We are a start-up that builds alignment stations for telescope mirrors and satellite panels, and our first customers are waiting. We need a hexapod: a Stewart-type motion platform, a table on six legs that moves a heavy payload in six axes, then holds it still for hours. A light beam passes up through its middle. Units go straight into dry indoor halls, so a user must be able to change a leg on site with hand tools, the payload removed. The payload must not fall when the power fails.

The payload bolts down with twelve M8 screws on a 300 mm circle. The floor plate has M12 threads every 30° on a 520 mm circle; use at least eight. Hoists take three M20 eye bolts with 30 mm shanks. Our controller stands in its own cabinet.

A precision machine shop with two fitters will build the units. It can pay for jigs, but not for moulds, patterns or dies.

| Item | Target or limit |
|---|---|
| Payload, centred, level base | 1,000 kg |
| Travel, other axes at zero | X, Y ±100 mm; Z ±45 mm; roll, pitch ±12°; yaw ±25° |
| Speed in any direction, loaded | at least 15 mm/s |
| Readout step of each leg | at most 50 nm |
| Sink at power failure | at most 2 mm |
| Motion life at full payload | 1,000 h |
| Height at mid travel | at most 800 mm |
| Base | within a 900 mm circle |
| Clear hole, table centred | at least 200 mm |
| Mass without controller | at most 140 kg |
| Supply | 24 V DC, 1,500 W |
| Air temperature | 0 to 40 °C |
| Volume | 20 a year |
| Cost to build | at most €40,000 |

## Design

**What a tonne asks of six legs**

I design for ±110 mm in X and Y, ±50 mm in Z, ±15° of tilt, ±30° of yaw and 20 mm/s, which leaves a margin on every travel.

At mid travel the pivots on the two plates stand 558 mm apart in height and 197 mm sideways, so each leg leans 19°. A centred payload then asks 9,810 N / (6 × 0.943) = 1.73 kN of each strut, or about 1.8 kN with the table. At the ends of travel I estimate 3.9 kN in the worst strut, 49.6 mm of stroke and 37° at the worst pivot. I rate the strut at 7.4 kN and 9 kN peak, which leaves room for off-centre payloads and combined moves.

**Choices that shape the leg**

| Question | Chosen | Alternative, and why it loses |
|---|---|---|
| How a leg acts | It extends | Fixed legs on sliding feet: for Z ±45 with 20° of lean left at the top, a 642 mm leg puts its foot 480 mm from the centre at the bottom. The limit is 450 |
| Motor | In line with the screw | Beside it, on a belt: the brake must then trust the belt, or sit on the screw and hold 5.9 N m instead of 0.37 |
| Joints | Two pivots, 40 mm apart | Crossing axes: two through pins would meet, so one must become stubs. Common ball-ended rods do not swing 37° |
| Position | Encoder on the motor | A linear scale in each strut sees gear backlash, but adds six scales and reading heads to the cost |

A joint at each end and the extension give a leg five freedoms, and it needs six. A crossed roller bearing under the upper fork adds twist.

**Joints that swing without play**

Each axis is one 12 mm pin in two preloaded tapered roller bearings. With the strut bent 38° to its block, its force line crosses the plate pivot's axis 31 mm off the middle, outside the bearings at 26 mm. One bearing then takes 7.4 kN × cos 38° × 57/52 = 6.4 kN radially. The pin bends most at the block's mouth: 6,400 N × 10.5 mm / 165 mm³ = 407 MPa, or 495 MPa at the 9 kN peak. Quenched and tempered 42CrMo4 yields at 900 MPa, but the model does not call for that treatment yet. The centre screws' tension and fatigue at the mouth must be added to the sum before release. The steel block is 32 mm square and stands in a 46 mm slot.

One fork shape serves all 24 places, 480 a year. That repeats one set of jigs and serves the cost aim.

The pivots have no stops. The forks of a joint would meet at 59°, so the controller must check every path against ±52 mm, 38° and 7.4 kN.

**Motor, gear, screw and brake**

- **Screw:** 20 mm, with 5 mm lead and an 11 kN rating. At 3.9 kN it lasts (11/3.9)³ = 22 million turns, or 1,560 h at 20 mm/s.
- **Gear:** 16:1. The motor needs 7,400 × 0.005 / (2π × 16 × 0.81) = 0.45 N m and gives 0.46. At 10:1 it would need 0.73. The gearbox delivers 6.5 N m of its 12.
- **Voltage:** 20 mm/s is 3,840 rpm and 19.7 V. Hot winding, bridge and leads bring it to about 23.1 V of the 24.
- **Brake:** 1 N m on the motor shaft. Without help from friction, 7.4 kN asks 0.37 N m there.
- **Readout:** 5 mm / (16 × 8,192 counts) = 38 nm.

Thrust bypasses the gearbox. It runs from the screw into a pair of angular-contact bearings, their 7075 carrier, the guide tube's flange and the housing. A pushed strut pulls the carrier away from the tube, so four M5 screws take 1.85 kN each.

**Stroke inside the tube**

The tube holds 108 mm of stroke, a 28 mm bronze nut carrier, two 2 mm rubber stops, a 3 mm pilot and 19 mm of mouth ring: 162 mm in all. Limit switches act at ±53 mm and the stops at ±54. Pin-ended struts carry little side load, so the carrier and one bronze bush guide the rod. A key stops it from turning, and an O-ring wipes it.

**Plates**

The base is an 800 mm disc with three flats, 50 mm thick. It takes eleven floor bolts; the twelfth position gives way to the cable exit. The table is 600 mm across and 40 mm thick, because an eye bolt with a 30 mm shank needs 34 mm of thread.

**Cut from stock**

Twenty units a year and no moulds or dies mean bar, tube, plate and sheet.

| Pieces | Material | Process and what it asks |
|---|---|---|
| Base plate, platform | 6061-T6 | Milled; all six fork seats in one set-up |
| Fork | 6061-T6, black anodised | Turned and milled; cap threads single-pointed into a relief |
| Drive housing, shoulder, guide tube, mouth ring, cone, collar, motor housing, end shield | 6061-T6 | Turned, mostly with related seats in one chucking; then milled, drilled or broached |
| Bearing carrier | 7075-T6 | Turned |
| Side box | 6061-T6 | Milled |
| Joint block | 42CrMo4 | Milled, reamed right through |
| Pins, spacers, discs, clamp rings, locknut, rotor shaft | 42CrMo4 | Turned; pins and shaft seats ground |
| Bearing caps | Stainless 303 | Turned |
| Rod | Stainless 304 | Turned from tube, broached, ground |
| Nut carrier, key, bush | Phosphor bronze | Turned or milled |
| Channel cover, connector panel | 5052-H32 | Laser-cut |
| Stops | NBR | Laser-cut |
| Strut board, switch strip | FR4 | Etched, reflowed |

Bearings, ball screws, gearboxes, motor kits, brakes, encoders and connectors are bought.

**Leads that stay off the table**

A box on each housing carries that strut's board. One power lead and one signal lead run from each box to the base, which has ten glands, then round a covered channel to a connector panel. No lead reaches the table. Slack loops inside the housing let the box come off before it is unplugged.

**Building and changing a strut**

1. Build the screw, thrust bearings, rod and tube as one unit.
2. Add motor, brake and encoder. Phase the encoder's index half a motor turn from the reference switch's edge, then close the housing.
3. Fit the box, the twist bearing and both joints.
4. Pin six struts to the base, lower the table and pin it.

Pins are a push fit and come out through the ears, so no press is needed on site. The table must be propped while a strut is out.

**Against the brief**

| Target | Verdict |
|---|---|
| Payload | To be tested; the estimated 3.9 kN is 53 % of the strut's rating |
| Travel | Met by geometry: ±110, ±50 mm, ±15°, ±30°, one axis at a time |
| Speed | Met by calculation, 20 mm/s, with under 1 V to spare at rated force |
| Readout step | Met, 38 nm; positioning accuracy is to be tested |
| Sink | To be tested; estimate 0.7 mm |
| Holding still for hours | Not shown; the brake holds 2.7 times the rated force, but the struts' drift with temperature has to be worked out |
| Life | To be tested; the screw calculates to 1,560 h at its worst, other bearings and grease are open |
| Height | Met, 712 mm |
| Base | Met, 800 mm |
| Clear hole | Met, 250 mm |
| Mass | Met, 120 kg |
| Supply | Met by calculation with all six struts at rated force: 6 × (23.1 V × 9.3 A + 7 W) = 1.33 kW |
| Temperature | To be tested; the reference edge may drift an estimated 0.09 mm of the 0.156 it has each way |
| Interfaces | Met: M8 circle, eleven M12 bolts, three M20 threads |
| Leg change on site | To be tested; no press needed |
| Volume | Not shown; the two fitters' hours for 120 struts a year have to be added up |
| Cost | Not costed; one fork shape, stock material and motor encoders serve it, but parts and labour must be totalled against €40,000 |

These weak spots stay open:

- The encoder does not see gearbox backlash. The buyer must say what accuracy is needed.
- The machine must home after each start. Whether it may do so loaded is a question to the buyer.
- The rod has a wiper but no bellows. How dusty the halls are decides whether it gets them.
- The board's power and motor plugs have no latch. They need a retaining clip, which is not in the model yet.

**Joints that only the controller protects**

Pivot safety rests on the controller and on a correctly entered payload mass and centre; a fault or a wrong entry there could break a joint and drop a tonne, which I do not accept. The need for a second monitor is missed, and the model that follows has none. No unit may be released without one that, independent of the controller, cuts the power and closes the brakes beyond 38° or the 9 kN peak. Three things have to be worked out:

- **Angle:** the six encoders give the pivots' angles only after a true homing. The monitor needs its own proof of that zero, or its own sensors at the pivots.
- **Force:** no signal of it leaves a strut, and the motor's current says nothing once the brake holds. What senses it, where it sits and which lead it takes are open.
- **Trip points:** closed brakes stop the motion but leave the load on the joints. What these bear past both limits, until the struts stand still, decides how early the monitor must act.

design.py (build123d, millimetres) builds the pieces and their assembly, and ends with product, the parts list, where each made piece names the folder of its shop programs. Its other words: bodies: what moves as one, the first standing still; joins: how the copies of a body hold; joints: a tree, each at 0 in the pose drawn; stops: copies that meet at the end of a range; loops: pins that close a linkage; couples: gears, screws, belts and cables; cables: drawn only; order: each copy with the way it comes from, and how far; show: about six seconds of the product at work; carries: the load of its use; yearly: how many are made in a year; spec: the ratings, loads, sizes and flows of such a product; drives: what moves each axis; tools: tool points with their payload. Part 1 of 3:

FILE: design.py
"""High-load hexapod: six ball-screw struts on offset universal joints carry 1,000 kg in six axes."""

import math
from collections import namedtuple

from build123d import *


# ---------------------------------------------------------------- shop standards
Tap = namedtuple("Tap", "d pitch core clear")  # ISO 261 thread, tap drill, ISO 273 clearance hole
M2, M2_5, M3 = Tap(2, 0.4, 1.6, 2.4), Tap(2.5, 0.45, 2.05, 2.7), Tap(3, 0.5, 2.5, 3.4)
M4, M5, M6 = Tap(4, 0.7, 3.3, 4.5), Tap(5, 0.8, 4.2, 5.5), Tap(6, 1, 5, 6.6)
M8, M12, M20 = Tap(8, 1.25, 6.8, 9), Tap(12, 1.75, 10.2, 13.5), Tap(20, 2.5, 17.5, 22)
M12_FINE, M20_FINE = Tap(12, 1, 11, 13), Tap(20, 1.5, 18.5, 21)
RUN_OUT = 3  # pitches of drilled hole under a blind thread
POINT_ANGLE = 140
EDGE = 0.5  # lead-in chamfer
SMALL_EDGE = 0.3
FIT = 0.04  # off a spigot in its bore
RUN = 0.06  # off a sliding shaft
SLIP = 0.2  # off a large pilot
SINK_D = 7  # countersink for ISO 10642 M3
Shell = namedtuple("Shell", "flange screws cut back front")  # D-sub to IEC 60807: flange, pitch of its holes, panel cut-out, rear and front shell
SHELL_A = Shell((39.1, 12.5), 33.3, (28.8, 11.4), (27.5, 10.7), (24.7, 7.9))
SHELL_6 = Shell((69.3, 17), 63.5, (59.5, 15.7), (58.5, 15.1), (55.6, 12.3))  # MIL-DTL-24308 size 6, for 104 poles
SHELL_FLANK, SHELL_R, SHELL_FRONT_R, SHELL_FLANGE_T, SHELL_FRONT, SHELL_BACK = 80, 3.4, 2.6, 1, 7, 6
LOCK_AF, LOCK_H, LOCK_STUD, LOCK_BORE = 4.75, 5, 5, 2.3  # female screw lock, for the 4-40 UNC screws of a plug's hood

# ---------------------------------------------------------------- geometry of the machine
SECTORS = (0, 120, 240)  # each holds a left and a right strut
BASE_JOINT = (250, -210)
PLATFORM_JOINT = (54, -194)
HEIGHT = 712
YAW = 11
JOINT_OFFSET = 40  # between the two axes of a universal joint
MID_LENGTH = 513  # of a strut, between its two strut pivots
STROKE, SWITCH_AT = 54, 53  # each way to the stops and to the limit switches
# The workspace. The strokes alone would let the two forks of a joint meet, at 59 degrees, so the controller checks every path, the homing run
# included, against all three limits. The rated travels take 49.6 mm, 37 degrees and 3.9 kN; within 38 degrees a centred payload asks 7.4 kN at most.
STROKE_LIMIT, PIVOT_LIMIT, FORCE_LIMIT = 52, 38, 7400  # from mid length; from straight; newtons, for the payload's mass and centre
LEAD = 5
GEAR_RATIO = 16

# ---------------------------------------------------------------- base
BASE_D, BASE_FLAT, BASE_T, BASE_APERTURE = 800, 305, 50, 300
RING_STEP_D, RING_STEP = 460, 1
RIM_STEP_D, RIM_STEP = 330, 2.5
PANEL_ANGLE = 30  # the flat that carries the connectors; the base's holes are symmetric about it
ANCHOR_R, ANCHOR_BORE, ANCHOR_DEPTH = 260, 26, 17  # M12 foundation bolts with washers
ANCHOR_ANGLES = range(PANEL_ANGLE + 30, PANEL_ANGLE + 360, 30)
CLAMP_HOLES = [(300, PANEL_ANGLE + s * a) for a in (94, 138) for s in (-1, 1)]  # radius, angle
CLAMP_BORE, CLAMP_DEPTH = 20, 13
EYE_HOLES = [(375, 90 + a) for a in SECTORS] + [(352, PANEL_ANGLE + s * 35) for s in (-1, 1)]
EYE_DEPTH = 22
NOTCH_FROM, NOTCH_AT, NOTCH_R = 285, -236, 6  # right through, at the end of the panel's flat
EARTH_AT, EARTH_DEPTH = -256, 9  # the earth screw, in the notch's wall
GLAND_R, GLAND_OFFSETS, TWIN_OFFSET = 208, (9, 21), 19  # degrees to each side of a corner
CHANNEL_R, CHANNEL_DEPTH, CHANNEL_W = (170, 226), 40, 170  # cable channel in the underside
COVER_R, COVER_T, COVER_W, COVER_PLAY = (156, 240), 3, 198, 0.4
REBATE_DEPTH = COVER_T + 0.6  # a sheet 8 % over its thickness still lies 0.36 clear of the foundation
COVER_SCREWS = [(163, PANEL_ANGLE + a) for a in SECTORS] + [(233, PANEL_ANGLE + a) for a in (45, 105, 165, 195, 255, 315)]
TONGUE_SCREW, COVER_TAP_DEPTH = (275, 92), 7
PANEL_W, PANEL_H, PANEL_T, PANEL_R, PANEL_Z = 200, 44, 4, 3, 25
PANEL_SCREW, PANEL_TAP_DEPTH = (93, 12), 9
INLET_AT, INLET_CUT, INLET_SCREWS, INLET_FLANGE, INLET_FLANGE_T = -35, (73, 24), (86, 17.5), (96, 29), 4  # Han 16 A bulkhead housing
INLET_BODY, INLET_FRONT, INLET_INSERT, INLET_BACK = (79, 28), 26, (72, 23), 16
DATA_AT = 50  # D-sub, shell size 6
PANEL_DROP = 3  # of the connectors under the panel's middle

# ---------------------------------------------------------------- platform
PLATFORM_D, PLATFORM_FLAT, PLATFORM_T, PLATFORM_APERTURE = 600, 226, 40, 250
PLATFORM_CHAMFER = 2  # round the top and down the six corners
PAYLOAD_HOLES = ([(150, a) for a in range(0, 360, 30)]
                 + [(280, 30 + a + b) for a in SECTORS for b in (-15, 0, 15)]
                 + [(202, 90 + a + b) for a in SECTORS for b in (-15, 15)])
PAYLOAD_DEPTH = 16
LIFT_HOLES, LIFT_DEPTH, LIFT_CORE_DEPTH = [(230, 30 + a) for a in SECTORS], 34, 38  # a DIN 580 M20 eye bolt, with its shank of 30, seats on its collar

# ---------------------------------------------------------------- fork: pivot along y through the origin, foot toward -z
FORK_D, FORK_H, FOOT_T = 96, 48, 16
EAR_R, EAR_IN, EAR_OUT, EAR_EDGE = 26, 23, 39, 4
FLARE_R = FORK_D / 2 - EAR_R
FLARE_Z = FOOT_T - FORK_H + FLARE_R
LEDGE_Z, LEDGE_SLOPE = -24, 30
SLOT_FLOOR, SLOT_R = -22, 10
SPIGOT_D, SPIGOT_H, SPIGOT_SEAT = 70, 2.8, 3
HOLLOW_D, HOLLOW_DEPTH = 58, 10
FORK_SCREW_R, FORK_SCREW_ANGLES = 40, (20, 160, 200, 340)
FORK_SCREW_BORE, FORK_SCREW_GRIP, FORK_TAP_DEPTH = 11, 10, 12
DOWEL_D, DOWEL_L, DOWEL_R, DOWEL_DEPTH = 5, 16, 41, 7
DOWEL_TIGHT, DOWEL_FREE = 4.98, 5.02  # reamed in the seat and in the fork
CAP_TAP = Tap(36, 1.5, 34.5, 37)
CAP_GROOVE_D, CAP_GROOVE_W = 36.5, 2.5  # relief over the cap's step: the thread is single-pointed into it, and is full from end to end

# ---------------------------------------------------------------- universal joint
# Each pivot turns in two tapered roller bearings, face to face, and has no play. The two centre screws (9 N m) clamp discs, inner rings, spacers and block
# into one stack on the pin. The cap in the +y ear seats on its step (40 N m) and locates the block; the other one (20 N m) sets a preload of 3 kN.
BLOCK_W, BLOCK_END, BLOCK_CHAMFER = 32, 14, 3  # it ends this far beyond each pin
PIN_D, PIN_L, PIN_FIT, PIN_TAP_DEPTH = 12, 58, 0.01, 10  # ground to g5, a push fit in block and bearings
TAPER_D, TAPER_T, TAPER_INNER_W, TAPER_OUTER_W, TAPER_RACE = 32, 10.75, 10, 9, (28.5, 24.5)  # 30201
TAPER_SEAT = TAPER_D - 0.01  # K7
SPACER_D, SPACER_T, SPACER_HUB_D, SPACER_WEB, SPACER_RIM_BORE, SPACER_RIM_H = 31.6, 5, 19, 3.5, 29, 6.5  # its rim shuts the bearing's grease in
TAPER_Y = BLOCK_W / 2 + SPACER_T
CAP_Y, DISC_Y = TAPER_Y + TAPER_T, TAPER_Y + TAPER_INNER_W
CAP_L, CAP_THREAD_L, CAP_NOSE_D, CAP_BORE, CAP_RELIEF_D, CAP_RELIEF = EAR_OUT - CAP_Y, 4.5, 34.1, 24, 27, 2
CAP_TRAVEL = 0.75  # left under the cap that sets the preload
CAP_DEPTHS = {1: CAP_L, -1: CAP_L + CAP_TRAVEL}  # of the step in the +y and in the -y ear
CAP_HOLE_R, CAP_HOLE_D, CAP_HOLE_DEPTH = 14.5, 2.5, 3
DISC_D, DISC_L, DISC_NECK_D, DISC_NECK_L, DISC_PILOT = 23.6, EAR_OUT - DISC_Y, 17, 2.5, 1.5
DISC_BORE, DISC_SEAT, DISC_HOLE_R, DISC_HOLE_D = 11, DISC_L - M6.d, 8.5, 2  # the centre screw lies flush

# ---------------------------------------------------------------- strut: z runs from the lower strut pivot, the side box is on +x
HOUSING_D, HOUSING_L, HOUSING_CHAMFER = 108, 166, 6
HOUSING_BORE, FLOOR_BORE, FLOOR_T = 96, 64, 12
LEDGE_BORE, LEDGE_L, RIM_BORE, RIM_DEPTH = 84, 18, 104, 14
WINDOW_L, WINDOW_W, WINDOW_R = 100, 44, 8  # under the side box
SHOULDER_SCREWS, SHOULDER_SCREW_R, SHOULDER_TAP_DEPTH = 8, 46.5, 11.5
SHOULDER_PILOT, SHOULDER_LAND, SHOULDER_H = 8.1, 0.5, 21
POCKET_W, POCKET_BACK, POCKET_FLOOR, POCKET_R = 20, 41.5, 9.3, 2.5
SHOULDER_BORE, SHOULDER_GRIP = 9, 4.3
TUBE_D, TUBE_BORE, TUBE_L = 74, 64, 162
SLEEVE_D, SLEEVE_L, TUBE_FLANGE_T = 83, 13, 6
KEYWAY_W, KEYWAY_TO = 8, 35  # one for the guide key, one for the switch strip
MOUTH_TAP, MOUTH_TAP_DEPTH = Tap(66, 1, 65, 67), 11.5
MOUTH_PILOT_L, MOUTH_THREAD_L, LIP_T, LIP_CHAMFER = 9, 10, 4, 1.5
LIP_HOLE_R, LIP_HOLE_D, LIP_HOLE_DEPTH = 33, 2.5, 2.5  # for a pin spanner
BUSH_D, BUSH_L = 62, 18
SEAL_CORD, SEAL_D, SEAL_W = 1.8, 61, 2.5  # an O-ring wipes the rod, squeezed by 15 %
STOP_D, STOP_T, INNER_STOP_BORE, OUTER_STOP_BORE = 63.5, 2, 42, 58.5  # the outer one is shut in between rod and tube
ROD_D, ROD_L = 58, 157
ROD_TAP, ROD_PILOT_D, ROD_PILOT_L, ROD_SPIGOT_L = Tap(52, 1.5, 50.5, 53), 53, 4.5, 18
ROD_KEYWAY_W, ROD_KEYWAY_TO = 6, 26.2  # two in the bore, for the keyed bar that turns and holds the rod
PISTON_L, PISTON_HOLLOW_D = 28, 42
KEY_L, KEY_FLOOR, KEY_H, KEY_Z, KEY_BORE, KEY_GRIP, KEY_TAP_DEPTH = 14, 28, 6.7, 20, 6, 3.4, 5.5
MAGNET_D, MAGNET_T, MAGNET_FLOOR, MAGNET_HOLE = 4, 2, 29.6, 4.1
CONE_D, CONE_H, CONE_LAND, CONE_GAP, CONE_NECK_D = 93, 17.5, 1, 0.5, 47
CONE_BORE = 24  # broached to a hexagon of this size, for the key that tightens it
COLLAR_H, COLLAR_BORE = 16, 58
TWIST_BORE, TWIST_D, TWIST_T, TWIST_PITCH_D = 40, 65, 10, 51.5  # crossed roller ring RB 4010; its shoulders are under 47.5 and over 57.5
# The fork is bolted flat onto the collar. A threaded steel ring (80 N m, 7.5 kN) clamps the bearing's split outer ring against the collar's lip, evenly all round.
TWIST_RING_TAP, TWIST_RING_BORE, TWIST_RING_RELIEF, TWIST_RING_HOLE_R = Tap(68, 1, 67, 69), 50, 1, 29
SKIRT_D, SKIRT_L, CONE_RECESS_D = 73, 4, 75  # the collar's skirt carries that thread and turns in a recess of the cone
TWIST_TAP, TWIST_NUT_D, TWIST_NUT_T, TWIST_NUT_NOSE, TWIST_HOLE_R = Tap(40, 1, 39, 41), 52, 6, 1, 23

# ---------------------------------------------------------------- drive, all inside the housing and the guide tube
SCREW_D, SCREW_L = 20, 170
JOURNAL_TAP, JOURNAL_L, JOURNAL_THREAD_L = Tap(15, 1, 14, 16), 21.5, 9.5
STUB_D, STUB_L, STUB_KEY, STUB_KEY_L = 12, 15, 4, 12
NUT_D, NUT_L, NUT_FLANGE_D, NUT_FLANGE_T = 34, 52, 57, 12
NUT_SCREW_R, NUT_SCREW_BORE, NUT_SCREW_SEAT, NUT_TAP_DEPTH = 22.5, 9.5, 5.5, 11.5
SUPPORT_D, SUPPORT_T = 35, 11  # angular-contact screw support bearing, 15 x 35 x 11
LOCKNUT_D, LOCKNUT_T = 25, 8
CARRIER_HUB_D, CARRIER_L, CARRIER_FLANGE_T, CARRIER_PILOT = 65, 37, 8, 3
CARRIER_BORE, CARRIER_LIP = 29, 12
CARRIER_SCREW_R, CARRIER_TAP_DEPTH = 37, 10
CABLE_NOTCH_AT, CABLE_NOTCH_W = 37, 8
RING_TAP, RING_T, RING_NOSE, RING_BORE = Tap(40, 1, 39, 41), 6, 1.5, 27
RING_HOLE_R, RING_HOLE_D, RING_HOLE_DEPTH = 16.5, 3, 3
DIAGONALS = (45, 135, 225, 315)
DRIVE_D, TIE_R, TIE_L, TIE_TAP_DEPTH = 66, 28.5, 90, 12
TIE_NOTCH_W, TIE_NOTCH_DEPTH = 8, 4.5  # in the end shield: the tie screws' heads lie under the brake
GEAR_L, GEAR_PILOT_D, PILOT_H, PILOT_SEAT = 40, 40, 2, 2.3
GEAR_RING_D, SUN_D, GEAR_HUB_D = 48, 16, 24
MOTOR_L, STATOR_D, STATOR_BORE, STATOR_L, STATOR_SEAT, STATOR_STEP_D = 35, 50, 35, 22, 27, 44
LEAD_NOTCH_W, LEAD_NOTCH_DEPTH = 8, 12
ROTOR_D, ROTOR_BORE, ROTOR_L = 34, 16, 16
BALL_BORE, BALL_D, BALL_T, BALL_LIP_D = 10, 22, 6, 18  # 6900
BALL_SEAT, BALL_JOURNAL = BALL_D + 0.02, BALL_BORE + 0.01  # top of H7, and m5
SHIELD_T, SHIELD_LIP, SPRING_T = 9, 3, 1
BRAKE_D, BRAKE_L, BRAKE_SCREW_R, BRAKE_SCREW_ANGLES = 56, 16, 22, (60, 180, 300)
BRAKE_DISC_D, BRAKE_DISC_T, BRAKE_DISC_Z, BRAKE_AIR_GAP = 38, 2, 12, 0.1
ENCODER_D, ENCODER_L, ENCODER_SCREW_R, ENCODER_EAR_T = 28, 10, 17, 2
CODE_DISC_D, CODE_DISC_Z, CODE_HUB_D, CODE_SCREW_Z, CODE_SCREW_L = 22, -3, 12, -6, 3  # a set screw on the round tail, so that the index can be turned to any phase
SHAFT_END_D, SHAFT_TAIL_D, SHAFT_TAIL_L, SHAFT_FLAT = 8, 6, 8, 3.5
SHAFT_SHOULDER_D, SHAFT_COLLAR_D, SHAFT_COLLAR_T, SUN_REACH = 13, 19, 2, 12

# ---------------------------------------------------------------- side box: outer face on z = 0, length along x
BOX_L, BOX_W, BOX_FACE, BOX_CHAMFER, BOX_Z = 124, 70, 67, 5, 126
BOX_FLOOR, BOX_POCKET_L, BOX_POCKET_W, BOX_POCKET_R = 4, 118, 60, 3.5
BOX_SCREW_X, BOX_LUG_R = 57, 4.5  # two countersunk screws
BOARD_L, BOARD_W, BOARD_T, BOARD_X, BOARD_Z, BOARD_R = 66, 58, 1.6, 18, 7, 2
BOARD_TAIL = 8  # it reaches so much further toward the sockets, for its signal side
BOARD_SCREW, BOSS_R, BOARD_TAP_DEPTH = (29, 25.5), 4.5, 4
PAD_SIZE, PAD_AT = (30, 40, 3.5), (3, 7)  # squeezed under the bridge and its controller, clear of all pins, it leads their heat into the box
SIGNAL_AT = (-38, -19)  # D-sub, shell size A
POWER_AT = (-44, 17)  # M12 panel plug, T-coded
CUT_R = 2
STRIP_L, STRIP_W, STRIP_T = 140, 7, 0.8  # flush with the guide tube's lower end
SWITCH_REACH = 2.8  # the 28 mT switches of the limits and the reference edge trip 2.8 +- 0.25 before the magnet stands over them, where the piston's play does not shift the edge
ROW_FROM, ROW_PITCH, ROW_COUNT = 8.3, 6, 8  # 10 mT switches, which reach 3.1 at least, hold the reference on from there to beyond the outer limit
BOARD_PLUGS = {"power": (-27.5, 3.3), "motor": (25, 12), "signal": (-35, -11), "brake": (27, -10),
               "encoder": (-18, -19.5), "hall": (12.6, -19.5), "switches": (-7, -20)}  # on the strut board
STRIP_PADS = -61  # where the strip's lead is soldered
GLAND_AF, GLAND_D, GLAND_H, GLAND_HEX, GLAND_NUT_Z, GLAND_THREAD_L = 24, 20, 28, 3.5, 15, 8
LEAD_D, LOOP_ANGLE = 6, 85
BOW_AHEAD, BOW_INWARD, BOW_UP = 20, 35, 45  # a strut's lead has 40 to spare at the ends of the rated travels

# ---------------------------------------------------------------- where the strut's pieces lie along it
Z_HOUSING = FORK_H
Z_LEDGE = Z_HOUSING + HOUSING_L - RIM_DEPTH
Z_TUBE = Z_LEDGE - SLEEVE_L
Z_SHOULDER = Z_LEDGE + TUBE_FLANGE_T
Z_MOUTH = Z_TUBE + TUBE_L - MOUTH_PILOT_L - MOUTH_THREAD_L
Z_CARRIER = Z_TUBE - CARRIER_L
Z_SUPPORT = Z_CARRIER + CARRIER_LIP
Z_SCREW = Z_SUPPORT + 2 * SUPPORT_T
Z_GEAR = Z_CARRIER - GEAR_L
Z_MOTOR = Z_GEAR - MOTOR_L
Z_STATOR = Z_MOTOR + STATOR_SEAT - STATOR_L
Z_ROTOR = Z_STATOR + (STATOR_L - ROTOR_L) / 2
Z_SHIELD = Z_MOTOR - SHIELD_T
Z_BRAKE = Z_SHIELD - BRAKE_L
Z_SHAFT = Z_BRAKE - SHAFT_TAIL_L
Z_REAR_BALL = Z_SHIELD + SHIELD_LIP + SPRING_T
Z_FRONT_BALL = Z_GEAR - BALL_T
ROD_TO_PIVOT = FORK_H + COLLAR_H + CONE_GAP + CONE_H
Z_PISTON = MID_LENGTH - ROD_TO_PIVOT - ROD_L - PISTON_L  # at mid stroke
Z_STRIP = Z_TUBE + STRIP_L / 2
STRIP_MID = Z_PISTON + KEY_Z - Z_STRIP  # where the magnet stands at mid stroke
TWIST_SEAT = RING_T - SKIRT_L  # the bearing's underside, over the collar's

# ---------------------------------------------------------------- turned sections: (diameter, z, chamfer), outside and bore, from the low end up
Section = namedtuple("Section", "outside bore")
Groove = namedtuple("Groove", "d z0 z1")
FORK_FOOT = Section(
    [(FORK_D - SLIP, -FORK_H, EDGE), (FORK_D - SLIP, EAR_R)],
    [(SPIGOT_D, -FORK_H, EDGE), (SPIGOT_D, SPIGOT_SEAT - FORK_H), (HOLLOW_D, SPIGOT_SEAT - FORK_H, EDGE),
     (HOLLOW_D, HOLLOW_DEPTH - FORK_H), (0, HOLLOW_DEPTH - FORK_H), (0, EAR_R)])
PIN = Section([(PIN_D - PIN_FIT, -PIN_L / 2, EDGE), (PIN_D - PIN_FIT, PIN_L / 2, EDGE)], [(0, -PIN_L / 2), (0, PIN_L / 2)])
SPACER = Section(
    [(SPACER_D, 0, SMALL_EDGE), (SPACER_D, SPACER_RIM_H)],
    [(PIN_D + RUN, 0, SMALL_EDGE), (PIN_D + RUN, SPACER_T), (SPACER_RIM_BORE, SPACER_T), (SPACER_RIM_BORE, SPACER_RIM_H)])
CAP = Section(
    [(CAP_NOSE_D, 0), (CAP_NOSE_D, CAP_L - CAP_THREAD_L - EDGE), (CAP_TAP.d, CAP_L - CAP_THREAD_L), (CAP_TAP.d, CAP_L, EDGE)],
    [(CAP_RELIEF_D, 0), (CAP_RELIEF_D, CAP_RELIEF), (CAP_BORE, CAP_RELIEF), (CAP_BORE, CAP_L, SMALL_EDGE)])
DISC = Section(
    [(PIN_D - FIT, -DISC_PILOT, SMALL_EDGE), (PIN_D - FIT, 0), (DISC_NECK_D, 0), (DISC_NECK_D, DISC_NECK_L), (DISC_D, DISC_NECK_L, SMALL_EDGE), (DISC_D, DISC_L, SMALL_EDGE)],
    [(M6.clear, -DISC_PILOT), (M6.clear, DISC_SEAT), (DISC_BORE, DISC_SEAT), (DISC_BORE, DISC_L)])
HOUSING = Section(
    [(SPIGOT_D - SLIP, -SPIGOT_H, EDGE), (SPIGOT_D - SLIP, 0), (HOUSING_D - 2 * HOUSING_CHAMFER, 0), (HOUSING_D, HOUSING_CHAMFER), (HOUSING_D, HOUSING_L, SMALL_EDGE)],
    [(FLOOR_BORE, -SPIGOT_H, EDGE), (FLOOR_BORE, FLOOR_T, EDGE), (LEDGE_BORE, FLOOR_T), (LEDGE_BORE, HOUSING_L - RIM_DEPTH, EDGE),
     (RIM_BORE, HOUSING_L - RIM_DEPTH), (RIM_BORE, HOUSING_L, EDGE)])
HOUSING_CHAMBER = Groove(HOUSING_BORE, FLOOR_T, HOUSING_L - RIM_DEPTH - LEDGE_L)
SHOULDER = Section(
    [(RIM_BORE - SLIP, 0, EDGE), (RIM_BORE - SLIP, SHOULDER_PILOT), (HOUSING_D, SHOULDER_PILOT), (HOUSING_D, SHOULDER_PILOT + SHOULDER_LAND), (TUBE_D + 1, SHOULDER_H)],
    [(TUBE_D, 0, EDGE), (TUBE_D, SHOULDER_H)])
TUBE = Section(
    [(SLEEVE_D, 0, EDGE), (SLEEVE_D, SLEEVE_L), (RIM_BORE - SLIP, SLEEVE_L, EDGE), (RIM_BORE - SLIP, SLEEVE_L + TUBE_FLANGE_T, EDGE),
     (TUBE_D - RUN, SLEEVE_L + TUBE_FLANGE_T), (TUBE_D - RUN, TUBE_L, SMALL_EDGE)],
    [(TUBE_BORE, 0, EDGE), (TUBE_BORE, TUBE_L - MOUTH_TAP_DEPTH - 3), (MOUTH_TAP.core, TUBE_L - MOUTH_TAP_DEPTH - 2),
     (MOUTH_TAP.core, TUBE_L - MOUTH_TAP_DEPTH), (MOUTH_TAP.d, TUBE_L - MOUTH_TAP_DEPTH), (MOUTH_TAP.d, TUBE_L)])
LIP_Z = MOUTH_PILOT_L + MOUTH_THREAD_L
MOUTH = Section(
    [(TUBE_BORE - FIT, 0, SMALL_EDGE), (TUBE_BORE - FIT, MOUTH_PILOT_L), (MOUTH_TAP.d, MOUTH_PILOT_L, EDGE), (MOUTH_TAP.d, LIP_Z),
     (TUBE_D - RUN, LIP_Z), (TUBE_D - RUN, LIP_Z + LIP_T, LIP_CHAMFER)],
    [(BUSH_D, 0, SMALL_EDGE), (BUSH_D, BUSH_L), (SEAL_D, BUSH_L), (SEAL_D, BUSH_L + SEAL_W), (ROD_D + 1, BUSH_L + SEAL_W), (ROD_D + 1, LIP_Z + LIP_T, SMALL_EDGE)])
BUSH = Section([(BUSH_D - FIT, 0, SMALL_EDGE), (BUSH_D - FIT, BUSH_L)], [(ROD_D, 0, EDGE), (ROD_D, BUSH_L)])
MOUTH_RELIEF = Groove(MOUTH_TAP.d - 1.5, LIP_Z - 2, LIP_Z)
ROD = Section(
    [(ROD_D - RUN, 0, EDGE), (ROD_D - RUN, ROD_L, EDGE)],
    [(ROD_PILOT_D, 0, EDGE), (ROD_PILOT_D, ROD_PILOT_L + 1), (ROD_TAP.d, ROD_PILOT_L + 1), (ROD_TAP.d, ROD_SPIGOT_L + 2), (ROD_TAP.core, ROD_SPIGOT_L + 2),
     (ROD_TAP.core, ROD_L - ROD_SPIGOT_L - 2), (ROD_TAP.d, ROD_L - ROD_SPIGOT_L - 2), (ROD_TAP.d, ROD_L - ROD_PILOT_L - 1), (ROD_PILOT_D, ROD_L - ROD_PILOT_L - 1), (ROD_PILOT_D, ROD_L, EDGE)])
PISTON = Section(
    [(TUBE_BORE - RUN, 0, EDGE), (TUBE_BORE - RUN, PISTON_L, EDGE), (ROD_PILOT_D - FIT, PISTON_L), (ROD_PILOT_D - FIT, PISTON_L + ROD_PILOT_L),
     (ROD_TAP.d, PISTON_L + ROD_PILOT_L), (ROD_TAP.d, PISTON_L + ROD_SPIGOT_L, 1)],
    [(NUT_FLANGE_D + 0.5, 0, EDGE), (NUT_FLANGE_D + 0.5, NUT_FLANGE_T), (NUT_D, NUT_FLANGE_T, EDGE), (NUT_D, PISTON_L),
     (PISTON_HOLLOW_D, PISTON_L), (PISTON_HOLLOW_D, PISTON_L + ROD_SPIGOT_L, EDGE)])
PISTON_RELIEF = Groove(ROD_TAP.d - 2.4, PISTON_L + ROD_PILOT_L, PISTON_L + ROD_PILOT_L + 3)
PISTON_GREASE = Groove(TUBE_BORE - 1, 6, 9)  # a store of grease for the guide tube
CONE_SHOULDER = CONE_H + CONE_GAP + TWIST_SEAT
CONE_TOP = CONE_SHOULDER + TWIST_T + TWIST_NUT_T
CONE = Section(
    [(ROD_TAP.d, -ROD_SPIGOT_L, 1), (ROD_TAP.d, -ROD_PILOT_L), (ROD_PILOT_D - FIT, -ROD_PILOT_L), (ROD_PILOT_D - FIT, 0), (ROD_D, 0),
     (CONE_D, CONE_H - CONE_LAND), (CONE_D, CONE_H), (CONE_NECK_D, CONE_H), (CONE_NECK_D, CONE_SHOULDER, SMALL_EDGE), (TWIST_BORE, CONE_SHOULDER), (TWIST_BORE, CONE_TOP, EDGE)],
    [(CONE_BORE - 0.2, -ROD_SPIGOT_L), (CONE_BORE - 0.2, CONE_TOP)])
TWIST_NUT = Section(
    [(CONE_NECK_D, 0), (CONE_NECK_D, TWIST_NUT_NOSE), (TWIST_NUT_D, TWIST_NUT_NOSE, EDGE), (TWIST_NUT_D, TWIST_NUT_T, EDGE)],
    [(TWIST_TAP.d, 0), (TWIST_TAP.d, TWIST_NUT_T)])
CONE_RELIEFS = (Groove(ROD_TAP.d - 2.4, -ROD_PILOT_L - 3, -ROD_PILOT_L), Groove(TWIST_TAP.d - 1.5, CONE_TOP - TWIST_NUT_T - 1.5, CONE_TOP - TWIST_NUT_T + 0.5))
CONE_RECESS = Groove(CONE_RECESS_D, CONE_H - SKIRT_L, CONE_H)
COLLAR_THREAD_TO = TWIST_SEAT - 0.7
COLLAR = Section(
    [(SKIRT_D, -SKIRT_L, SMALL_EDGE), (SKIRT_D, 0), (FORK_D, 0, SMALL_EDGE), (FORK_D, COLLAR_H, SMALL_EDGE), (SPIGOT_D - SLIP, COLLAR_H), (SPIGOT_D - SLIP, COLLAR_H + SPIGOT_H, EDGE)],
    [(TWIST_RING_TAP.d, -SKIRT_L), (TWIST_RING_TAP.d, COLLAR_THREAD_TO), (TWIST_RING_TAP.core, COLLAR_THREAD_TO), (TWIST_RING_TAP.core, TWIST_SEAT + 1),
     (TWIST_D, TWIST_SEAT + 1, EDGE), (TWIST_D, TWIST_SEAT + TWIST_T), (COLLAR_BORE, TWIST_SEAT + TWIST_T, SMALL_EDGE), (COLLAR_BORE, COLLAR_H + SPIGOT_H, EDGE)])
TWIST_RING = Section(
    [(TWIST_D - 1, 0, SMALL_EDGE), (TWIST_D - 1, RING_NOSE), (TWIST_RING_TAP.d, RING_NOSE, EDGE), (TWIST_RING_TAP.d, RING_T, EDGE)],
    [(COLLAR_BORE, 0), (COLLAR_BORE, TWIST_RING_RELIEF), (TWIST_RING_BORE, TWIST_RING_RELIEF), (TWIST_RING_BORE, RING_T, EDGE)])
RING_Z = CARRIER_LIP + 2 * SUPPORT_T
CARRIER = Section(
    [(CARRIER_HUB_D, 0, EDGE), (CARRIER_HUB_D, CARRIER_L - CARRIER_FLANGE_T), (SLEEVE_D, CARRIER_L - CARRIER_FLANGE_T, EDGE), (SLEEVE_D, CARRIER_L, EDGE),
     (TUBE_BORE - SLIP, CARRIER_L), (TUBE_BORE - SLIP, CARRIER_L + CARRIER_PILOT, EDGE)],  # tightened with the nut run home, which centres the screw
    [(GEAR_PILOT_D, 0, EDGE), (GEAR_PILOT_D, PILOT_SEAT), (CARRIER_BORE, PILOT_SEAT, EDGE), (CARRIER_BORE, CARRIER_LIP, SMALL_EDGE), (SUPPORT_D, CARRIER_LIP),
     (SUPPORT_D, RING_Z - 1, EDGE), (RING_TAP.core, RING_Z - 1), (RING_TAP.core, RING_Z + 0.7), (RING_TAP.d, RING_Z + 0.7), (RING_TAP.d, CARRIER_L + CARRIER_PILOT)])
RING = Section(
    [(SUPPORT_D - 1, 0, SMALL_EDGE), (SUPPORT_D - 1, RING_NOSE), (RING_TAP.d, RING_NOSE, EDGE), (RING_TAP.d, RING_T, EDGE)],
    [(RING_BORE, 0, 1), (RING_BORE, RING_T, EDGE)])
MOTOR = Section(
    [(DRIVE_D, 0, EDGE), (DRIVE_D, MOTOR_L, EDGE), (GEAR_PILOT_D - FIT, MOTOR_L), (GEAR_PILOT_D - FIT, MOTOR_L + PILOT_H, EDGE)],
    [(STATOR_D, 0, EDGE), (STATOR_D, STATOR_SEAT), (STATOR_STEP_D, STATOR_SEAT), (STATOR_STEP_D, MOTOR_L - BALL_T), (BALL_SEAT, MOTOR_L - BALL_T, EDGE),
     (BALL_SEAT, MOTOR_L), (BALL_LIP_D, MOTOR_L), (BALL_LIP_D, MOTOR_L + PILOT_H)])
SHIELD = Section(
    [(DRIVE_D, 0, EDGE), (DRIVE_D, SHIELD_T, EDGE), (STATOR_D - FIT, SHIELD_T), (STATOR_D - FIT, SHIELD_T + PILOT_H, EDGE)],
    [(BALL_LIP_D, 0), (BALL_LIP_D, SHIELD_LIP), (BALL_SEAT, SHIELD_LIP), (BALL_SEAT, SHIELD_T + PILOT_H, EDGE)])
SHAFT_L = Z_GEAR + SUN_REACH - Z_SHAFT
SHAFT_STEPS = [(SHAFT_TAIL_D - FIT, Z_BRAKE), (SHAFT_END_D - FIT, Z_REAR_BALL - EDGE), (BALL_JOURNAL, Z_REAR_BALL + BALL_T), (SHAFT_SHOULDER_D, Z_ROTOR - 1),
               (ROTOR_BORE - FIT, Z_ROTOR + ROTOR_L), (SHAFT_COLLAR_D, Z_ROTOR + ROTOR_L + SHAFT_COLLAR_T), (SHAFT_SHOULDER_D, Z_FRONT_BALL),
               (BALL_JOURNAL, Z_GEAR + EDGE), (SHAFT_END_D - FIT, Z_GEAR + SUN_REACH)]  # diameter, and where it ends
SHAFT_FLATS = [(SHAFT_TAIL_L, SHAFT_TAIL_L + BRAKE_L + 1), (SHAFT_L - SUN_REACH + 2, SHAFT_L)]  # for the brake hub and the sun gear


def stepped(steps, start):
    """A shaft's outside from its steps, with a lead-in on every outer corner."""
    points, z = [], 0
    for (before, _), (d, end), (after, _) in zip([(0, 0), *steps], steps, [*steps[1:], (0, 0)]):
        points += [(d, z, SMALL_EDGE * (d > before)), (d, end - start, SMALL_EDGE * (d > after))]
        z = end - start
    return points


SHAFT = Section(stepped(SHAFT_STEPS, Z_SHAFT), [(0, 0), (0, SHAFT_L)])


# ---------------------------------------------------------------- modelling helpers
ON_BASE = (Align.CENTER, Align.CENTER, Align.MIN)
HANGING = (Align.CENTER, Align.CENTER, Align.MAX)
UNDERSIDE = Rot(180, 0, 0)


def polar(r, angle):
    return r * math.cos(math.radians(angle)), r * math.sin(math.radians(angle))


def turned_by(angle, x, y):
    return polar(math.hypot(x, y), math.degrees(math.atan2(y, x)) + angle)


def circle_of(r, angles):
    return [polar(r, a) for a in angles]


def chamfered(section):
    """The closed outline of a section as (radius, z), its chamfers cut."""
    corners = [(Vector(p[0] / 2, p[1]), p[2] if len(p) > 2 else 0) for p in [*section.outside, *reversed(section.bore)]]
    outline = []
    for (before, _), (at, size), (after, _) in zip(corners[-1:] + corners, corners, corners[1:] + corners[:1]):
        outline += [at + (before - at).normalized() * size, at + (after - at).normalized() * size] if size else [at]
    return [(p.X, p.Y) for p in outline]


def half_section(section):
    with BuildSketch(Plane.XZ) as sketch:
        Polygon(*chamfered(section), align=None)
    return sketch.sketch


def ring_section(bore, d, z0, z1, edge=0.0):
    return half_section(Section([(d, z0, edge), (d, z1, edge)], [(bore, z0, edge * bool(bore)), (bore, z1, edge * bool(bore))]))


def point_length(d):
    return d / 2 / math.tan(math.radians(POINT_ANGLE / 2))


def drilled(d, depth, mouth=0.0):
    """What a drill takes under z = 0, with a countersunk mouth."""
    top = [(d, (d - mouth) / 2), (mouth, 0)] if mouth else [(d, 0)]
    with BuildPart() as hole:
        revolve(half_section(Section([(d, -depth), *top], [(0, -depth - point_length(d)), (0, 0)])), Axis.Z)
    return hole.part


def tapped(tap, depth):
    """A blind thread with its drilled run-out."""
    with BuildPart() as hole:
        add(drilled(tap.core, depth + RUN_OUT * tap.pitch))
        add(drilled(tap.d, 0.01 + tap.pitch, tap.d + tap.pitch) & Cylinder(tap.d, tap.pitch, align=HANGING, mode=Mode.PRIVATE))
        Cylinder(tap.d / 2, depth, align=HANGING)
    return hole.part


def counterbored(d, bore, depth, length):
    with BuildPart() as hole:
        Cylinder(bore / 2, depth, align=HANGING)
        Cylinder(d / 2, length, align=HANGING)
    return hole.part


def d_outline(size, r=SHELL_R):
    """A D-sub's shell or cut-out; its length is measured over the rounded corners."""
    with BuildSketch() as outline:
        Trapezoid(size[0] - 2 * r + 2 * r / math.tan(math.radians(SHELL_FLANK / 2)), size[1], SHELL_FLANK)
        fillet(outline.vertices(), r)
    return outline.sketch


FORK_SCREWS = circle_of(FORK_SCREW_R, FORK_SCREW_ANGLES)
STRUT_FORK = Plane((0, 0, 0), x_dir=(0, 1, 0), z_dir=(0, 0, -1)).location  # the lower fork in its strut
SHOULDER_ANGLES = [k * 360 / SHOULDER_SCREWS for k in range(SHOULDER_SCREWS)]
BOARD_SCREWS = [(sx * BOARD_SCREW[0], sy * BOARD_SCREW[1]) for sx in (-1, 1) for sy in (-1, 1)]
PANEL_SCREWS = [(sx * PANEL_SCREW[0], sy * PANEL_SCREW[1]) for sx in (-1, 1) for sy in (-1, 1)]
INLET_TAPS = [(INLET_AT + sx * INLET_SCREWS[0] / 2, sy * INLET_SCREWS[1] / 2 - PANEL_DROP) for sx in (-1, 1) for sy in (-1, 1)]
DATA_TAPS = [(DATA_AT + s * SHELL_6.screws / 2, -PANEL_DROP) for s in (-1, 1)]
SIGNAL_TAPS = [(SIGNAL_AT[0] + s * SHELL_A.screws / 2, SIGNAL_AT[1]) for s in (-1, 1)]
COVER_HOLES = [polar(*hole) for hole in COVER_SCREWS] + [turned_by(PANEL_ANGLE, TONGUE_SCREW[0], s * TONGUE_SCREW[1]) for s in (-1, 1)]
PANEL = Plane((*polar(BASE_FLAT, PANEL_ANGLE), PANEL_Z), x_dir=(*polar(1, PANEL_ANGLE + 90), 0), z_dir=(*polar(1, PANEL_ANGLE), 0)).location
EARTH = PANEL * Pos(EARTH_AT, 0, NOTCH_FROM - BASE_FLAT)
STRUTS = [(sector, side) for sector in SECTORS for side in (-1, 1)]


def gland_angles(sector, side):
    """Where a strut's power and signal leads enter the base. At the corner far from the panel both share one gland."""
    corner = (sector - 90 + side * 60) % 360
    inner, outer = (corner - side * offset for offset in GLAND_OFFSETS)
    if corner == PANEL_ANGLE + 180:
        return (corner - side * TWIN_OFFSET,) * 2
    return (inner, outer) if side < 0 else (outer, inner)


GLAND_ANGLES = [a for strut in STRUTS for a in set(gland_angles(*strut)) if len(set(gland_angles(*strut))) == 2]
TWIN_GLAND_ANGLES = [gland_angles(*strut)[0] for strut in STRUTS if len(set(gland_angles(*strut))) == 1]


def fork_seats(joint):
    """The six seats of a plate, seen from above: centre, and the way that the fork's x points."""
    return [(turned_by(sector, side * joint[0], joint[1]), sector) for sector, side in STRUTS]


def fork_seat():
    """A fork's seat under z = 0: a recess for the foot, four threads and the dowel hole."""
    with BuildPart() as seat:
        revolve(half_section(Section([(FORK_D, -FOOT_T), (FORK_D, -EDGE), (FORK_D + 2 * EDGE, 0)], [(0, -FOOT_T), (0, 0)])), Axis.Z)
        with Locations(*[(x, y, -FOOT_T) for x, y in FORK_SCREWS]):
            add(tapped(M6, FORK_TAP_DEPTH))
        with Locations((DOWEL_R, 0, -FOOT_T)):
            add(drilled(DOWEL_TIGHT, DOWEL_DEPTH + 1))
    return seat.part


def plate_outline(d, flat, aperture, corner):
    with BuildSketch() as outline:
        Circle(d / 2)
        RegularPolygon(flat, 3, major_radius=False, rotation=corner, mode=Mode.INTERSECT)
        Circle(aperture / 2, mode=Mode.SUBTRACT)
    return outline.sketch


def channel_outline(radii, width, end):
    """A ring with a tongue toward the connector panel."""
    with BuildSketch() as outline:
        Circle(radii[1])
        Rectangle(end, width, rotation=PANEL_ANGLE, align=(Align.MIN, Align.CENTER))
        Circle(radii[0], mode=Mode.SUBTRACT)
    return outline.sketch


# ---------------------------------------------------------------- plates
def base_outline():
    with BuildSketch() as outline:
        add(plate_outline(BASE_D, BASE_FLAT, BASE_APERTURE, 90))
        with Locations(Rot(0, 0, PANEL_ANGLE) * Pos(NOTCH_FROM, NOTCH_AT)):
            RectangleRounded(60, 80, NOTCH_R, align=(Align.MIN, Align.MAX), mode=Mode.SUBTRACT)
        chamfer(outline.vertices().sort_by_distance(turned_by(PANEL_ANGLE, BASE_FLAT, NOTCH_AT))[0], EDGE)
    return outline.sketch


def make_base_plate():
    with BuildPart() as base:
        extrude(base_outline(), BASE_T)
        extrude(channel_outline(CHANNEL_R, CHANNEL_W, BASE_FLAT + 1), CHANNEL_DEPTH, mode=Mode.SUBTRACT)
        extrude(channel_outline(COVER_R, COVER_W, BASE_FLAT + 1), REBATE_DEPTH, mode=Mode.SUBTRACT)
        with Locations((0, 0, BASE_T)):
            Cylinder(RING_STEP_D / 2, RING_STEP, align=HANGING, mode=Mode.SUBTRACT)
            Cylinder(RIM_STEP_D / 2, RIM_STEP, align=HANGING, mode=Mode.SUBTRACT)
            with Locations(*circle_of(ANCHOR_R, ANCHOR_ANGLES)):
                add(counterbored(M12.clear, ANCHOR_BORE, ANCHOR_DEPTH, BASE_T), mode=Mode.SUBTRACT)
            with Locations(*[polar(*hole) for hole in CLAMP_HOLES]):
                add(counterbored(M12.clear, CLAMP_BORE, CLAMP_DEPTH, BASE_T), mode=Mode.SUBTRACT)
        underside, *_, rim_step, ring_step, top = base.faces().filter_by(Axis.Z).group_by(Axis.Z)
        chamfer([*underside.edges(), *top.edges(), *[step[0].inner_wires()[0].edge() for step in (rim_step, ring_step)]], SMALL_EDGE)
        with Locations((0, 0, BASE_T)):
            with Locations(*[Pos(*at) * Rot(0, 0, way) for at, way in fork_seats(BASE_JOINT)]):
                add(fork_seat(), mode=Mode.SUBTRACT)
            with Locations(*[polar(*hole) for hole in EYE_HOLES]):
                add(tapped(M12, EYE_DEPTH), mode=Mode.SUBTRACT)
            with Locations(*circle_of(GLAND_R, GLAND_ANGLES + TWIN_GLAND_ANGLES)):
                Cylinder(M20_FINE.d / 2, BASE_T - CHANNEL_DEPTH, align=HANGING, mode=Mode.SUBTRACT)
        with Locations(EARTH):
            add(tapped(M4, EARTH_DEPTH), mode=Mode.SUBTRACT)
        with Locations(*[Pos(x, y, REBATE_DEPTH) * UNDERSIDE for x, y in COVER_HOLES]):
            add(tapped(M3, COVER_TAP_DEPTH), mode=Mode.SUBTRACT)
        with Locations(*[PANEL * Pos(*at) for at in PANEL_SCREWS]):
            add(tapped(M4, PANEL_TAP_DEPTH), mode=Mode.SUBTRACT)
    return base.part


def cover_outline():
    return channel_outline((COVER_R[0] + COVER_PLAY, COVER_R[1] - COVER_PLAY), COVER_W - 2 * COVER_PLAY, BASE_FLAT - COVER_PLAY)


def make_channel_cover():
    with BuildPart() as cover:
        extrude(cover_outline(), COVER_T)
        with Locations(*[Pos(*at) * UNDERSIDE for at in COVER_HOLES]):
            add(drilled(M3.clear, COVER_T, SINK_D), mode=Mode.SUBTRACT)
    return cover.part


def panel_outline():
    with BuildSketch() as outline:
        RectangleRounded(PANEL_W, PANEL_H, PANEL_R)
        with Locations((INLET_AT, -PANEL_DROP)):
            RectangleRounded(*INLET_CUT, CUT_R, mode=Mode.SUBTRACT)
        with Locations((DATA_AT, -PANEL_DROP)):
            add(d_outline(SHELL_6.cut), mode=Mode.SUBTRACT)
        with Locations(*PANEL_SCREWS):
            Circle(M4.clear / 2, mode=Mode.SUBTRACT)
    return outline.sketch


def make_connector_panel():
    with BuildPart() as panel:
        extrude(panel_outline(), PANEL_T)
        with Locations(*INLET_TAPS, *DATA_TAPS):
            Cylinder(M3.d / 2, PANEL_T, align=ON_BASE, mode=Mode.SUBTRACT)
    return panel.part


def platform_blank():
    with BuildPart() as blank:
        extrude(plate_outline(PLATFORM_D, PLATFORM_FLAT, PLATFORM_APERTURE, -90), PLATFORM_T)
        chamfer([e for e in blank.edges().filter_by(Axis.Z) if e.center().length > PLATFORM_FLAT], PLATFORM_CHAMFER)
    return blank.part

def make_platform():
    with BuildPart() as platform:
        add(platform_blank())
        chamfer(platform.edges().group_by(Axis.Z)[-1], PLATFORM_CHAMFER)
        chamfer(platform.edges().group_by(Axis.Z)[0], EDGE)
        with Locations(*[Pos(*at) * Rot(0, 0, way) * UNDERSIDE for at, way in fork_seats(PLATFORM_JOINT)]):
            add(fork_seat(), mode=Mode.SUBTRACT)
        with Locations(*[(*polar(*hole), PLATFORM_T) for hole in PAYLOAD_HOLES]):
            add(tapped(M8, PAYLOAD_DEPTH), mode=Mode.SUBTRACT)
        with Locations(*[(*polar(*hole), PLATFORM_T) for hole in LIFT_HOLES]):
            add(counterbored(M20.core, M20.d, LIFT_DEPTH, LIFT_CORE_DEPTH), mode=Mode.SUBTRACT)
            add(drilled(M20.d, M20.pitch, M20.d + M20.pitch), mode=Mode.SUBTRACT)
    return platform.part


# ---------------------------------------------------------------- universal joints
def ear_outline(inset):
    """A fork seen along its pivot: a round ear that flares into the foot."""
    r, flare, out = EAR_R - inset, FLARE_R + inset, FORK_D / 2
    with BuildSketch(Plane.XZ) as outline:
        with BuildLine():
            CenterArc((0, 0), r, 0, 90)
            Line((r, 0), (r, FLARE_Z))
            CenterArc((out, FLARE_Z), flare, 180, 90)
            Polyline((out, FLARE_Z - flare), (out + 10, FLARE_Z - flare), (out + 10, -FORK_H - 10), (0, -FORK_H - 10), (0, r))
        make_face()
        mirror(about=Plane.YZ)
    return outline.sketch


def make_fork():
    with BuildPart() as fork:
        extrude(ear_outline(0), EAR_OUT, both=True)
        fillet([e for e in fork.edges() if abs(e.center().Y) > EAR_OUT - 1 and e.center().Z > FOOT_T - FORK_H - 1], EAR_EDGE)
        extrude(ear_outline(EAR_EDGE), FORK_D / 2, both=True)
        with BuildSketch(Plane.YZ):
            Polygon((EAR_OUT, LEDGE_Z), (EAR_OUT + 10, LEDGE_Z - 10 * math.tan(math.radians(LEDGE_SLOPE))), (EAR_OUT + 10, 2 * EAR_R), (EAR_OUT, 2 * EAR_R), align=None)
            mirror(about=Plane.YZ)
            with Locations((0, SLOT_FLOOR)):
                RectangleRounded(2 * EAR_IN, 2 * FORK_H, SLOT_R, align=(Align.CENTER, Align.MIN))
        extrude(amount=FORK_D, both=True, mode=Mode.SUBTRACT)
        fillet([e for e in fork.edges().filter_by(Axis.X, reverse=True) if abs(e.center().Y) < EAR_IN + 1 and e.center().Z > SLOT_FLOOR - 1], EAR_EDGE)
        revolve(half_section(FORK_FOOT), Axis.Z, mode=Mode.INTERSECT)
        for side, depth in CAP_DEPTHS.items():
            ear = Rot(-side * 90, 0, 0) * Pos(0, 0, EAR_OUT)
            with Locations(ear):
                Cylinder(CAP_TAP.d / 2, depth, align=HANGING, mode=Mode.SUBTRACT)
            with Locations(ear * Pos(0, 0, -depth)):
                Cylinder(CAP_GROOVE_D / 2, CAP_GROOVE_W, align=ON_BASE, mode=Mode.SUBTRACT)
                add(drilled(TAPER_SEAT, EAR_OUT - EAR_IN, TAPER_SEAT + 2 * SMALL_EDGE), mode=Mode.SUBTRACT)
        with Locations(*FORK_SCREWS):
            add(counterbored(M6.clear, FORK_SCREW_BORE, FORK_H - FORK_SCREW_GRIP, FORK_H), mode=Mode.SUBTRACT)
        with Locations((DOWEL_R, 0)):
            Cylinder(DOWEL_FREE / 2, FORK_H, align=HANGING, mode=Mode.SUBTRACT)
    return fork.part


def block_blank():
    """The block with the two faces about one pin chamfered all round."""
    with BuildPart() as blank:
        with Locations((0, 0, JOINT_OFFSET / 2)):
            Box(BLOCK_W, BLOCK_W, JOINT_OFFSET + 2 * BLOCK_END)
        chamfer(blank.faces().filter_by(Axis.Y).edges(), BLOCK_CHAMFER)
    return blank.part


SECOND_PIN = Pos(0, 0, JOINT_OFFSET) * Rot(0, 0, 90) * UNDERSIDE


def make_joint_block():
    with BuildPart() as block:
        add(block_blank())
        with Locations(SECOND_PIN):
            add(block_blank(), mode=Mode.INTERSECT)
        with Locations(*[pin * Rot(s * 90, 0, 0) * Pos(0, 0, BLOCK_W / 2) for pin in (Location(), SECOND_PIN) for s in (-1, 1)]):
            add(drilled(PIN_D, BLOCK_W / 2, PIN_D + 2 * EDGE), mode=Mode.SUBTRACT)
    return block.part


def make_joint_pin():
    with BuildPart() as pin:
        revolve(half_section(PIN), Axis.Z)
        with Locations(Pos(0, 0, PIN_L / 2), Pos(0, 0, -PIN_L / 2) * UNDERSIDE):
            add(tapped(M6, PIN_TAP_DEPTH), mode=Mode.SUBTRACT)
    return pin.part


def make_pivot_spacer():
    with BuildPart() as spacer:
        revolve(half_section(SPACER), Axis.Z)
        revolve(ring_section(SPACER_HUB_D, SPACER_RIM_BORE, SPACER_WEB, SPACER_T), Axis.Z, mode=Mode.SUBTRACT)
    return spacer.part


def make_pin_disc():
    with BuildPart() as disc:
        revolve(half_section(DISC), Axis.Z)
        with Locations((0, 0, DISC_L)), PolarLocations(DISC_HOLE_R, 4):
            add(drilled(DISC_HOLE_D, CAP_HOLE_DEPTH), mode=Mode.SUBTRACT)
    return disc.part


def make_bearing_cap():
    with BuildPart() as cap:
        revolve(half_section(CAP), Axis.Z)
        with Locations((0, 0, CAP_L)), PolarLocations(CAP_HOLE_R, 4):
            add(drilled(CAP_HOLE_D, CAP_HOLE_DEPTH), mode=Mode.SUBTRACT)
    return cap.part


# ---------------------------------------------------------------- strut body
def make_drive_housing():
    side = Pos(HOUSING_D / 2, 0, BOX_Z - Z_HOUSING) * Rot(0, 90, 0)
    with BuildPart() as housing:
        revolve(half_section(HOUSING), Axis.Z)
        revolve(ring_section(LEDGE_BORE - 1, *HOUSING_CHAMBER), Axis.Z, mode=Mode.SUBTRACT)
        with Locations(*[(y, x) for x, y in FORK_SCREWS]):
            Cylinder(M6.d / 2, FLOOR_T, align=ON_BASE, mode=Mode.SUBTRACT)
        with Locations((0, DOWEL_R)):
            Cylinder(DOWEL_TIGHT / 2, FLOOR_T, align=ON_BASE, mode=Mode.SUBTRACT)
        with Locations((0, 0, HOUSING_L - RIM_DEPTH)), PolarLocations(SHOULDER_SCREW_R, SHOULDER_SCREWS):
            add(tapped(M5, SHOULDER_TAP_DEPTH), mode=Mode.SUBTRACT)
        with BuildSketch(Plane(side)):
            RectangleRounded(WINDOW_L, WINDOW_W, WINDOW_R)
            with GridLocations(2 * BOX_SCREW_X, 0, 2, 1):
                Circle(M3.d / 2)
        extrude(amount=-HOUSING_D / 4, mode=Mode.SUBTRACT)
    return housing.part


def make_shoulder():
    with BuildPart() as shoulder:
        revolve(half_section(SHOULDER), Axis.Z)
        with BuildSketch(Plane.XY.offset(POCKET_FLOOR)):
            with PolarLocations(POCKET_BACK, SHOULDER_SCREWS):
                RectangleRounded(POCKET_W, POCKET_W, POCKET_R, align=(Align.MIN, Align.CENTER))
        extrude(amount=SHOULDER_H, mode=Mode.SUBTRACT)
        with Locations((0, 0, POCKET_FLOOR)), PolarLocations(SHOULDER_SCREW_R, SHOULDER_SCREWS):
            add(counterbored(M5.clear, SHOULDER_BORE, POCKET_FLOOR - SHOULDER_GRIP, POCKET_FLOOR), mode=Mode.SUBTRACT)
    return shoulder.part


def make_guide_tube():
    with BuildPart() as tube:
        revolve(half_section(TUBE), Axis.Z)
        Box(2 * KEYWAY_TO, KEYWAY_W, TUBE_L, align=ON_BASE, mode=Mode.SUBTRACT)
        with Locations((0, 0, SLEEVE_L)), PolarLocations(SHOULDER_SCREW_R, SHOULDER_SCREWS):
            Cylinder(M5.clear / 2, TUBE_FLANGE_T, align=ON_BASE, mode=Mode.SUBTRACT)
        with Locations(*[Pos(*at) * UNDERSIDE for at in circle_of(CARRIER_SCREW_R, DIAGONALS)]):
            add(tapped(M5, CARRIER_TAP_DEPTH), mode=Mode.SUBTRACT)
    return tube.part


def make_mouth_ring():
    with BuildPart() as ring:
        revolve(half_section(MOUTH), Axis.Z)
        revolve(ring_section(MOUTH_RELIEF.d, TUBE_D, MOUTH_RELIEF.z0, MOUTH_RELIEF.z1), Axis.Z, mode=Mode.SUBTRACT)
        with Locations((0, 0, LIP_Z + LIP_T)), PolarLocations(LIP_HOLE_R, 4):
            add(drilled(LIP_HOLE_D, LIP_HOLE_DEPTH), mode=Mode.SUBTRACT)
    return ring.part


def make_rod_bush():
    with BuildPart() as bush:
        revolve(half_section(BUSH), Axis.Z)
    return bush.part


def make_inner_stop():
    with BuildPart() as ring:
        revolve(ring_section(INNER_STOP_BORE, STOP_D, 0, STOP_T), Axis.Z)
    return ring.part


def make_outer_stop():
    with BuildPart() as ring:
        revolve(ring_section(OUTER_STOP_BORE, STOP_D, 0, STOP_T), Axis.Z)
    return ring.part


def box_pocket_outline(z):
    """The pocket at that height: a lug for each box screw and, under the board, a boss for each of its screws."""
    with BuildSketch(Plane.XY.offset(z)) as outline:
        Rectangle(BOX_POCKET_L, BOX_POCKET_W)
        with GridLocations(2 * (BOX_SCREW_X + BOX_LUG_R), 0, 2, 1):
            SlotCenterToCenter(2 * BOX_LUG_R, 2 * BOX_LUG_R, mode=Mode.SUBTRACT)
        if z < BOARD_Z:
            with Locations(*[(BOARD_X + x, y + math.copysign(BOSS_R, y)) for x, y in BOARD_SCREWS]):
                SlotCenterToCenter(2 * BOSS_R, 2 * BOSS_R, rotation=90, mode=Mode.SUBTRACT)
        offset(amount=-BOX_POCKET_R)
        offset(amount=BOX_POCKET_R)
    return outline.sketch


def make_side_box():
    with BuildPart() as box:
        Box(BOX_L, BOX_W, BOX_FACE - HOUSING_D / 4, align=ON_BASE)
        chamfer(box.edges().filter_by(Axis.X).group_by(Axis.Z)[0], BOX_CHAMFER)
        with Locations((0, 0, BOX_FACE)):
            Cylinder(HOUSING_D / 2, BOX_L, rotation=(0, 90, 0), mode=Mode.SUBTRACT)
        for z in (BOARD_Z, BOX_FLOOR):
            extrude(box_pocket_outline(z), BOX_FACE, dir=(0, 0, 1), mode=Mode.SUBTRACT)
        with Locations(*[(BOARD_X + x, y, BOARD_Z) for x, y in BOARD_SCREWS]):
            add(tapped(M2_5, BOARD_TAP_DEPTH), mode=Mode.SUBTRACT)
        with BuildSketch():
            with Locations(SIGNAL_AT):
                add(d_outline(SHELL_A.cut), rotation=180)
            with Locations(*SIGNAL_TAPS):
                Circle(M3.d / 2)
            with Locations(POWER_AT):
                Circle(M12_FINE.d / 2)
        extrude(amount=BOX_FLOOR, mode=Mode.SUBTRACT)
        with Locations(*[Pos(s * BOX_SCREW_X, 0) * UNDERSIDE for s in (-1, 1)]):
            add(drilled(M3.clear, BOX_FACE, SINK_D), mode=Mode.SUBTRACT)
    return box.part


def make_strut_board():
    with BuildPart() as board:
        with BuildSketch():
            with Locations((-BOARD_TAIL / 2, 0)):
                RectangleRounded(BOARD_L + BOARD_TAIL, BOARD_W, BOARD_R)
            with Locations(*BOARD_SCREWS):
                Circle(M2_5.clear / 2, mode=Mode.SUBTRACT)
        extrude(amount=BOARD_T)
    return board.part


def make_switch_strip():
    with BuildPart() as strip:
        Box(STRIP_L, STRIP_W, STRIP_T, align=ON_BASE)
    return strip.part


# ---------------------------------------------------------------- rod and twist joint
KEY_SEAT = Plane((-KEY_FLOOR, 0, KEY_Z), x_dir=(0, 0, 1), z_dir=(-1, 0, 0)).location
MAGNET_SEAT = Pos(MAGNET_FLOOR, 0, KEY_Z) * Rot(0, 90, 0)


def make_nut_carrier():
    with BuildPart() as carrier:
        revolve(half_section(PISTON), Axis.Z)
        for groove in (PISTON_RELIEF, PISTON_GREASE):
            revolve(ring_section(groove.d, TUBE_BORE, groove.z0, groove.z1), Axis.Z, mode=Mode.SUBTRACT)
        with Locations(*[Pos(x, y, NUT_FLANGE_T) * UNDERSIDE for x, y in circle_of(NUT_SCREW_R, DIAGONALS)]):
            add(tapped(M5, NUT_TAP_DEPTH), mode=Mode.SUBTRACT)
        with BuildSketch(Plane(KEY_SEAT)):
            SlotOverall(KEY_L, KEYWAY_W)
        extrude(amount=KEY_H, mode=Mode.SUBTRACT)
        with Locations(KEY_SEAT):
            add(tapped(M3, KEY_TAP_DEPTH), mode=Mode.SUBTRACT)
        with Locations(MAGNET_SEAT):
            Cylinder(MAGNET_HOLE / 2, 2 * MAGNET_T, align=ON_BASE, mode=Mode.SUBTRACT)
    return carrier.part
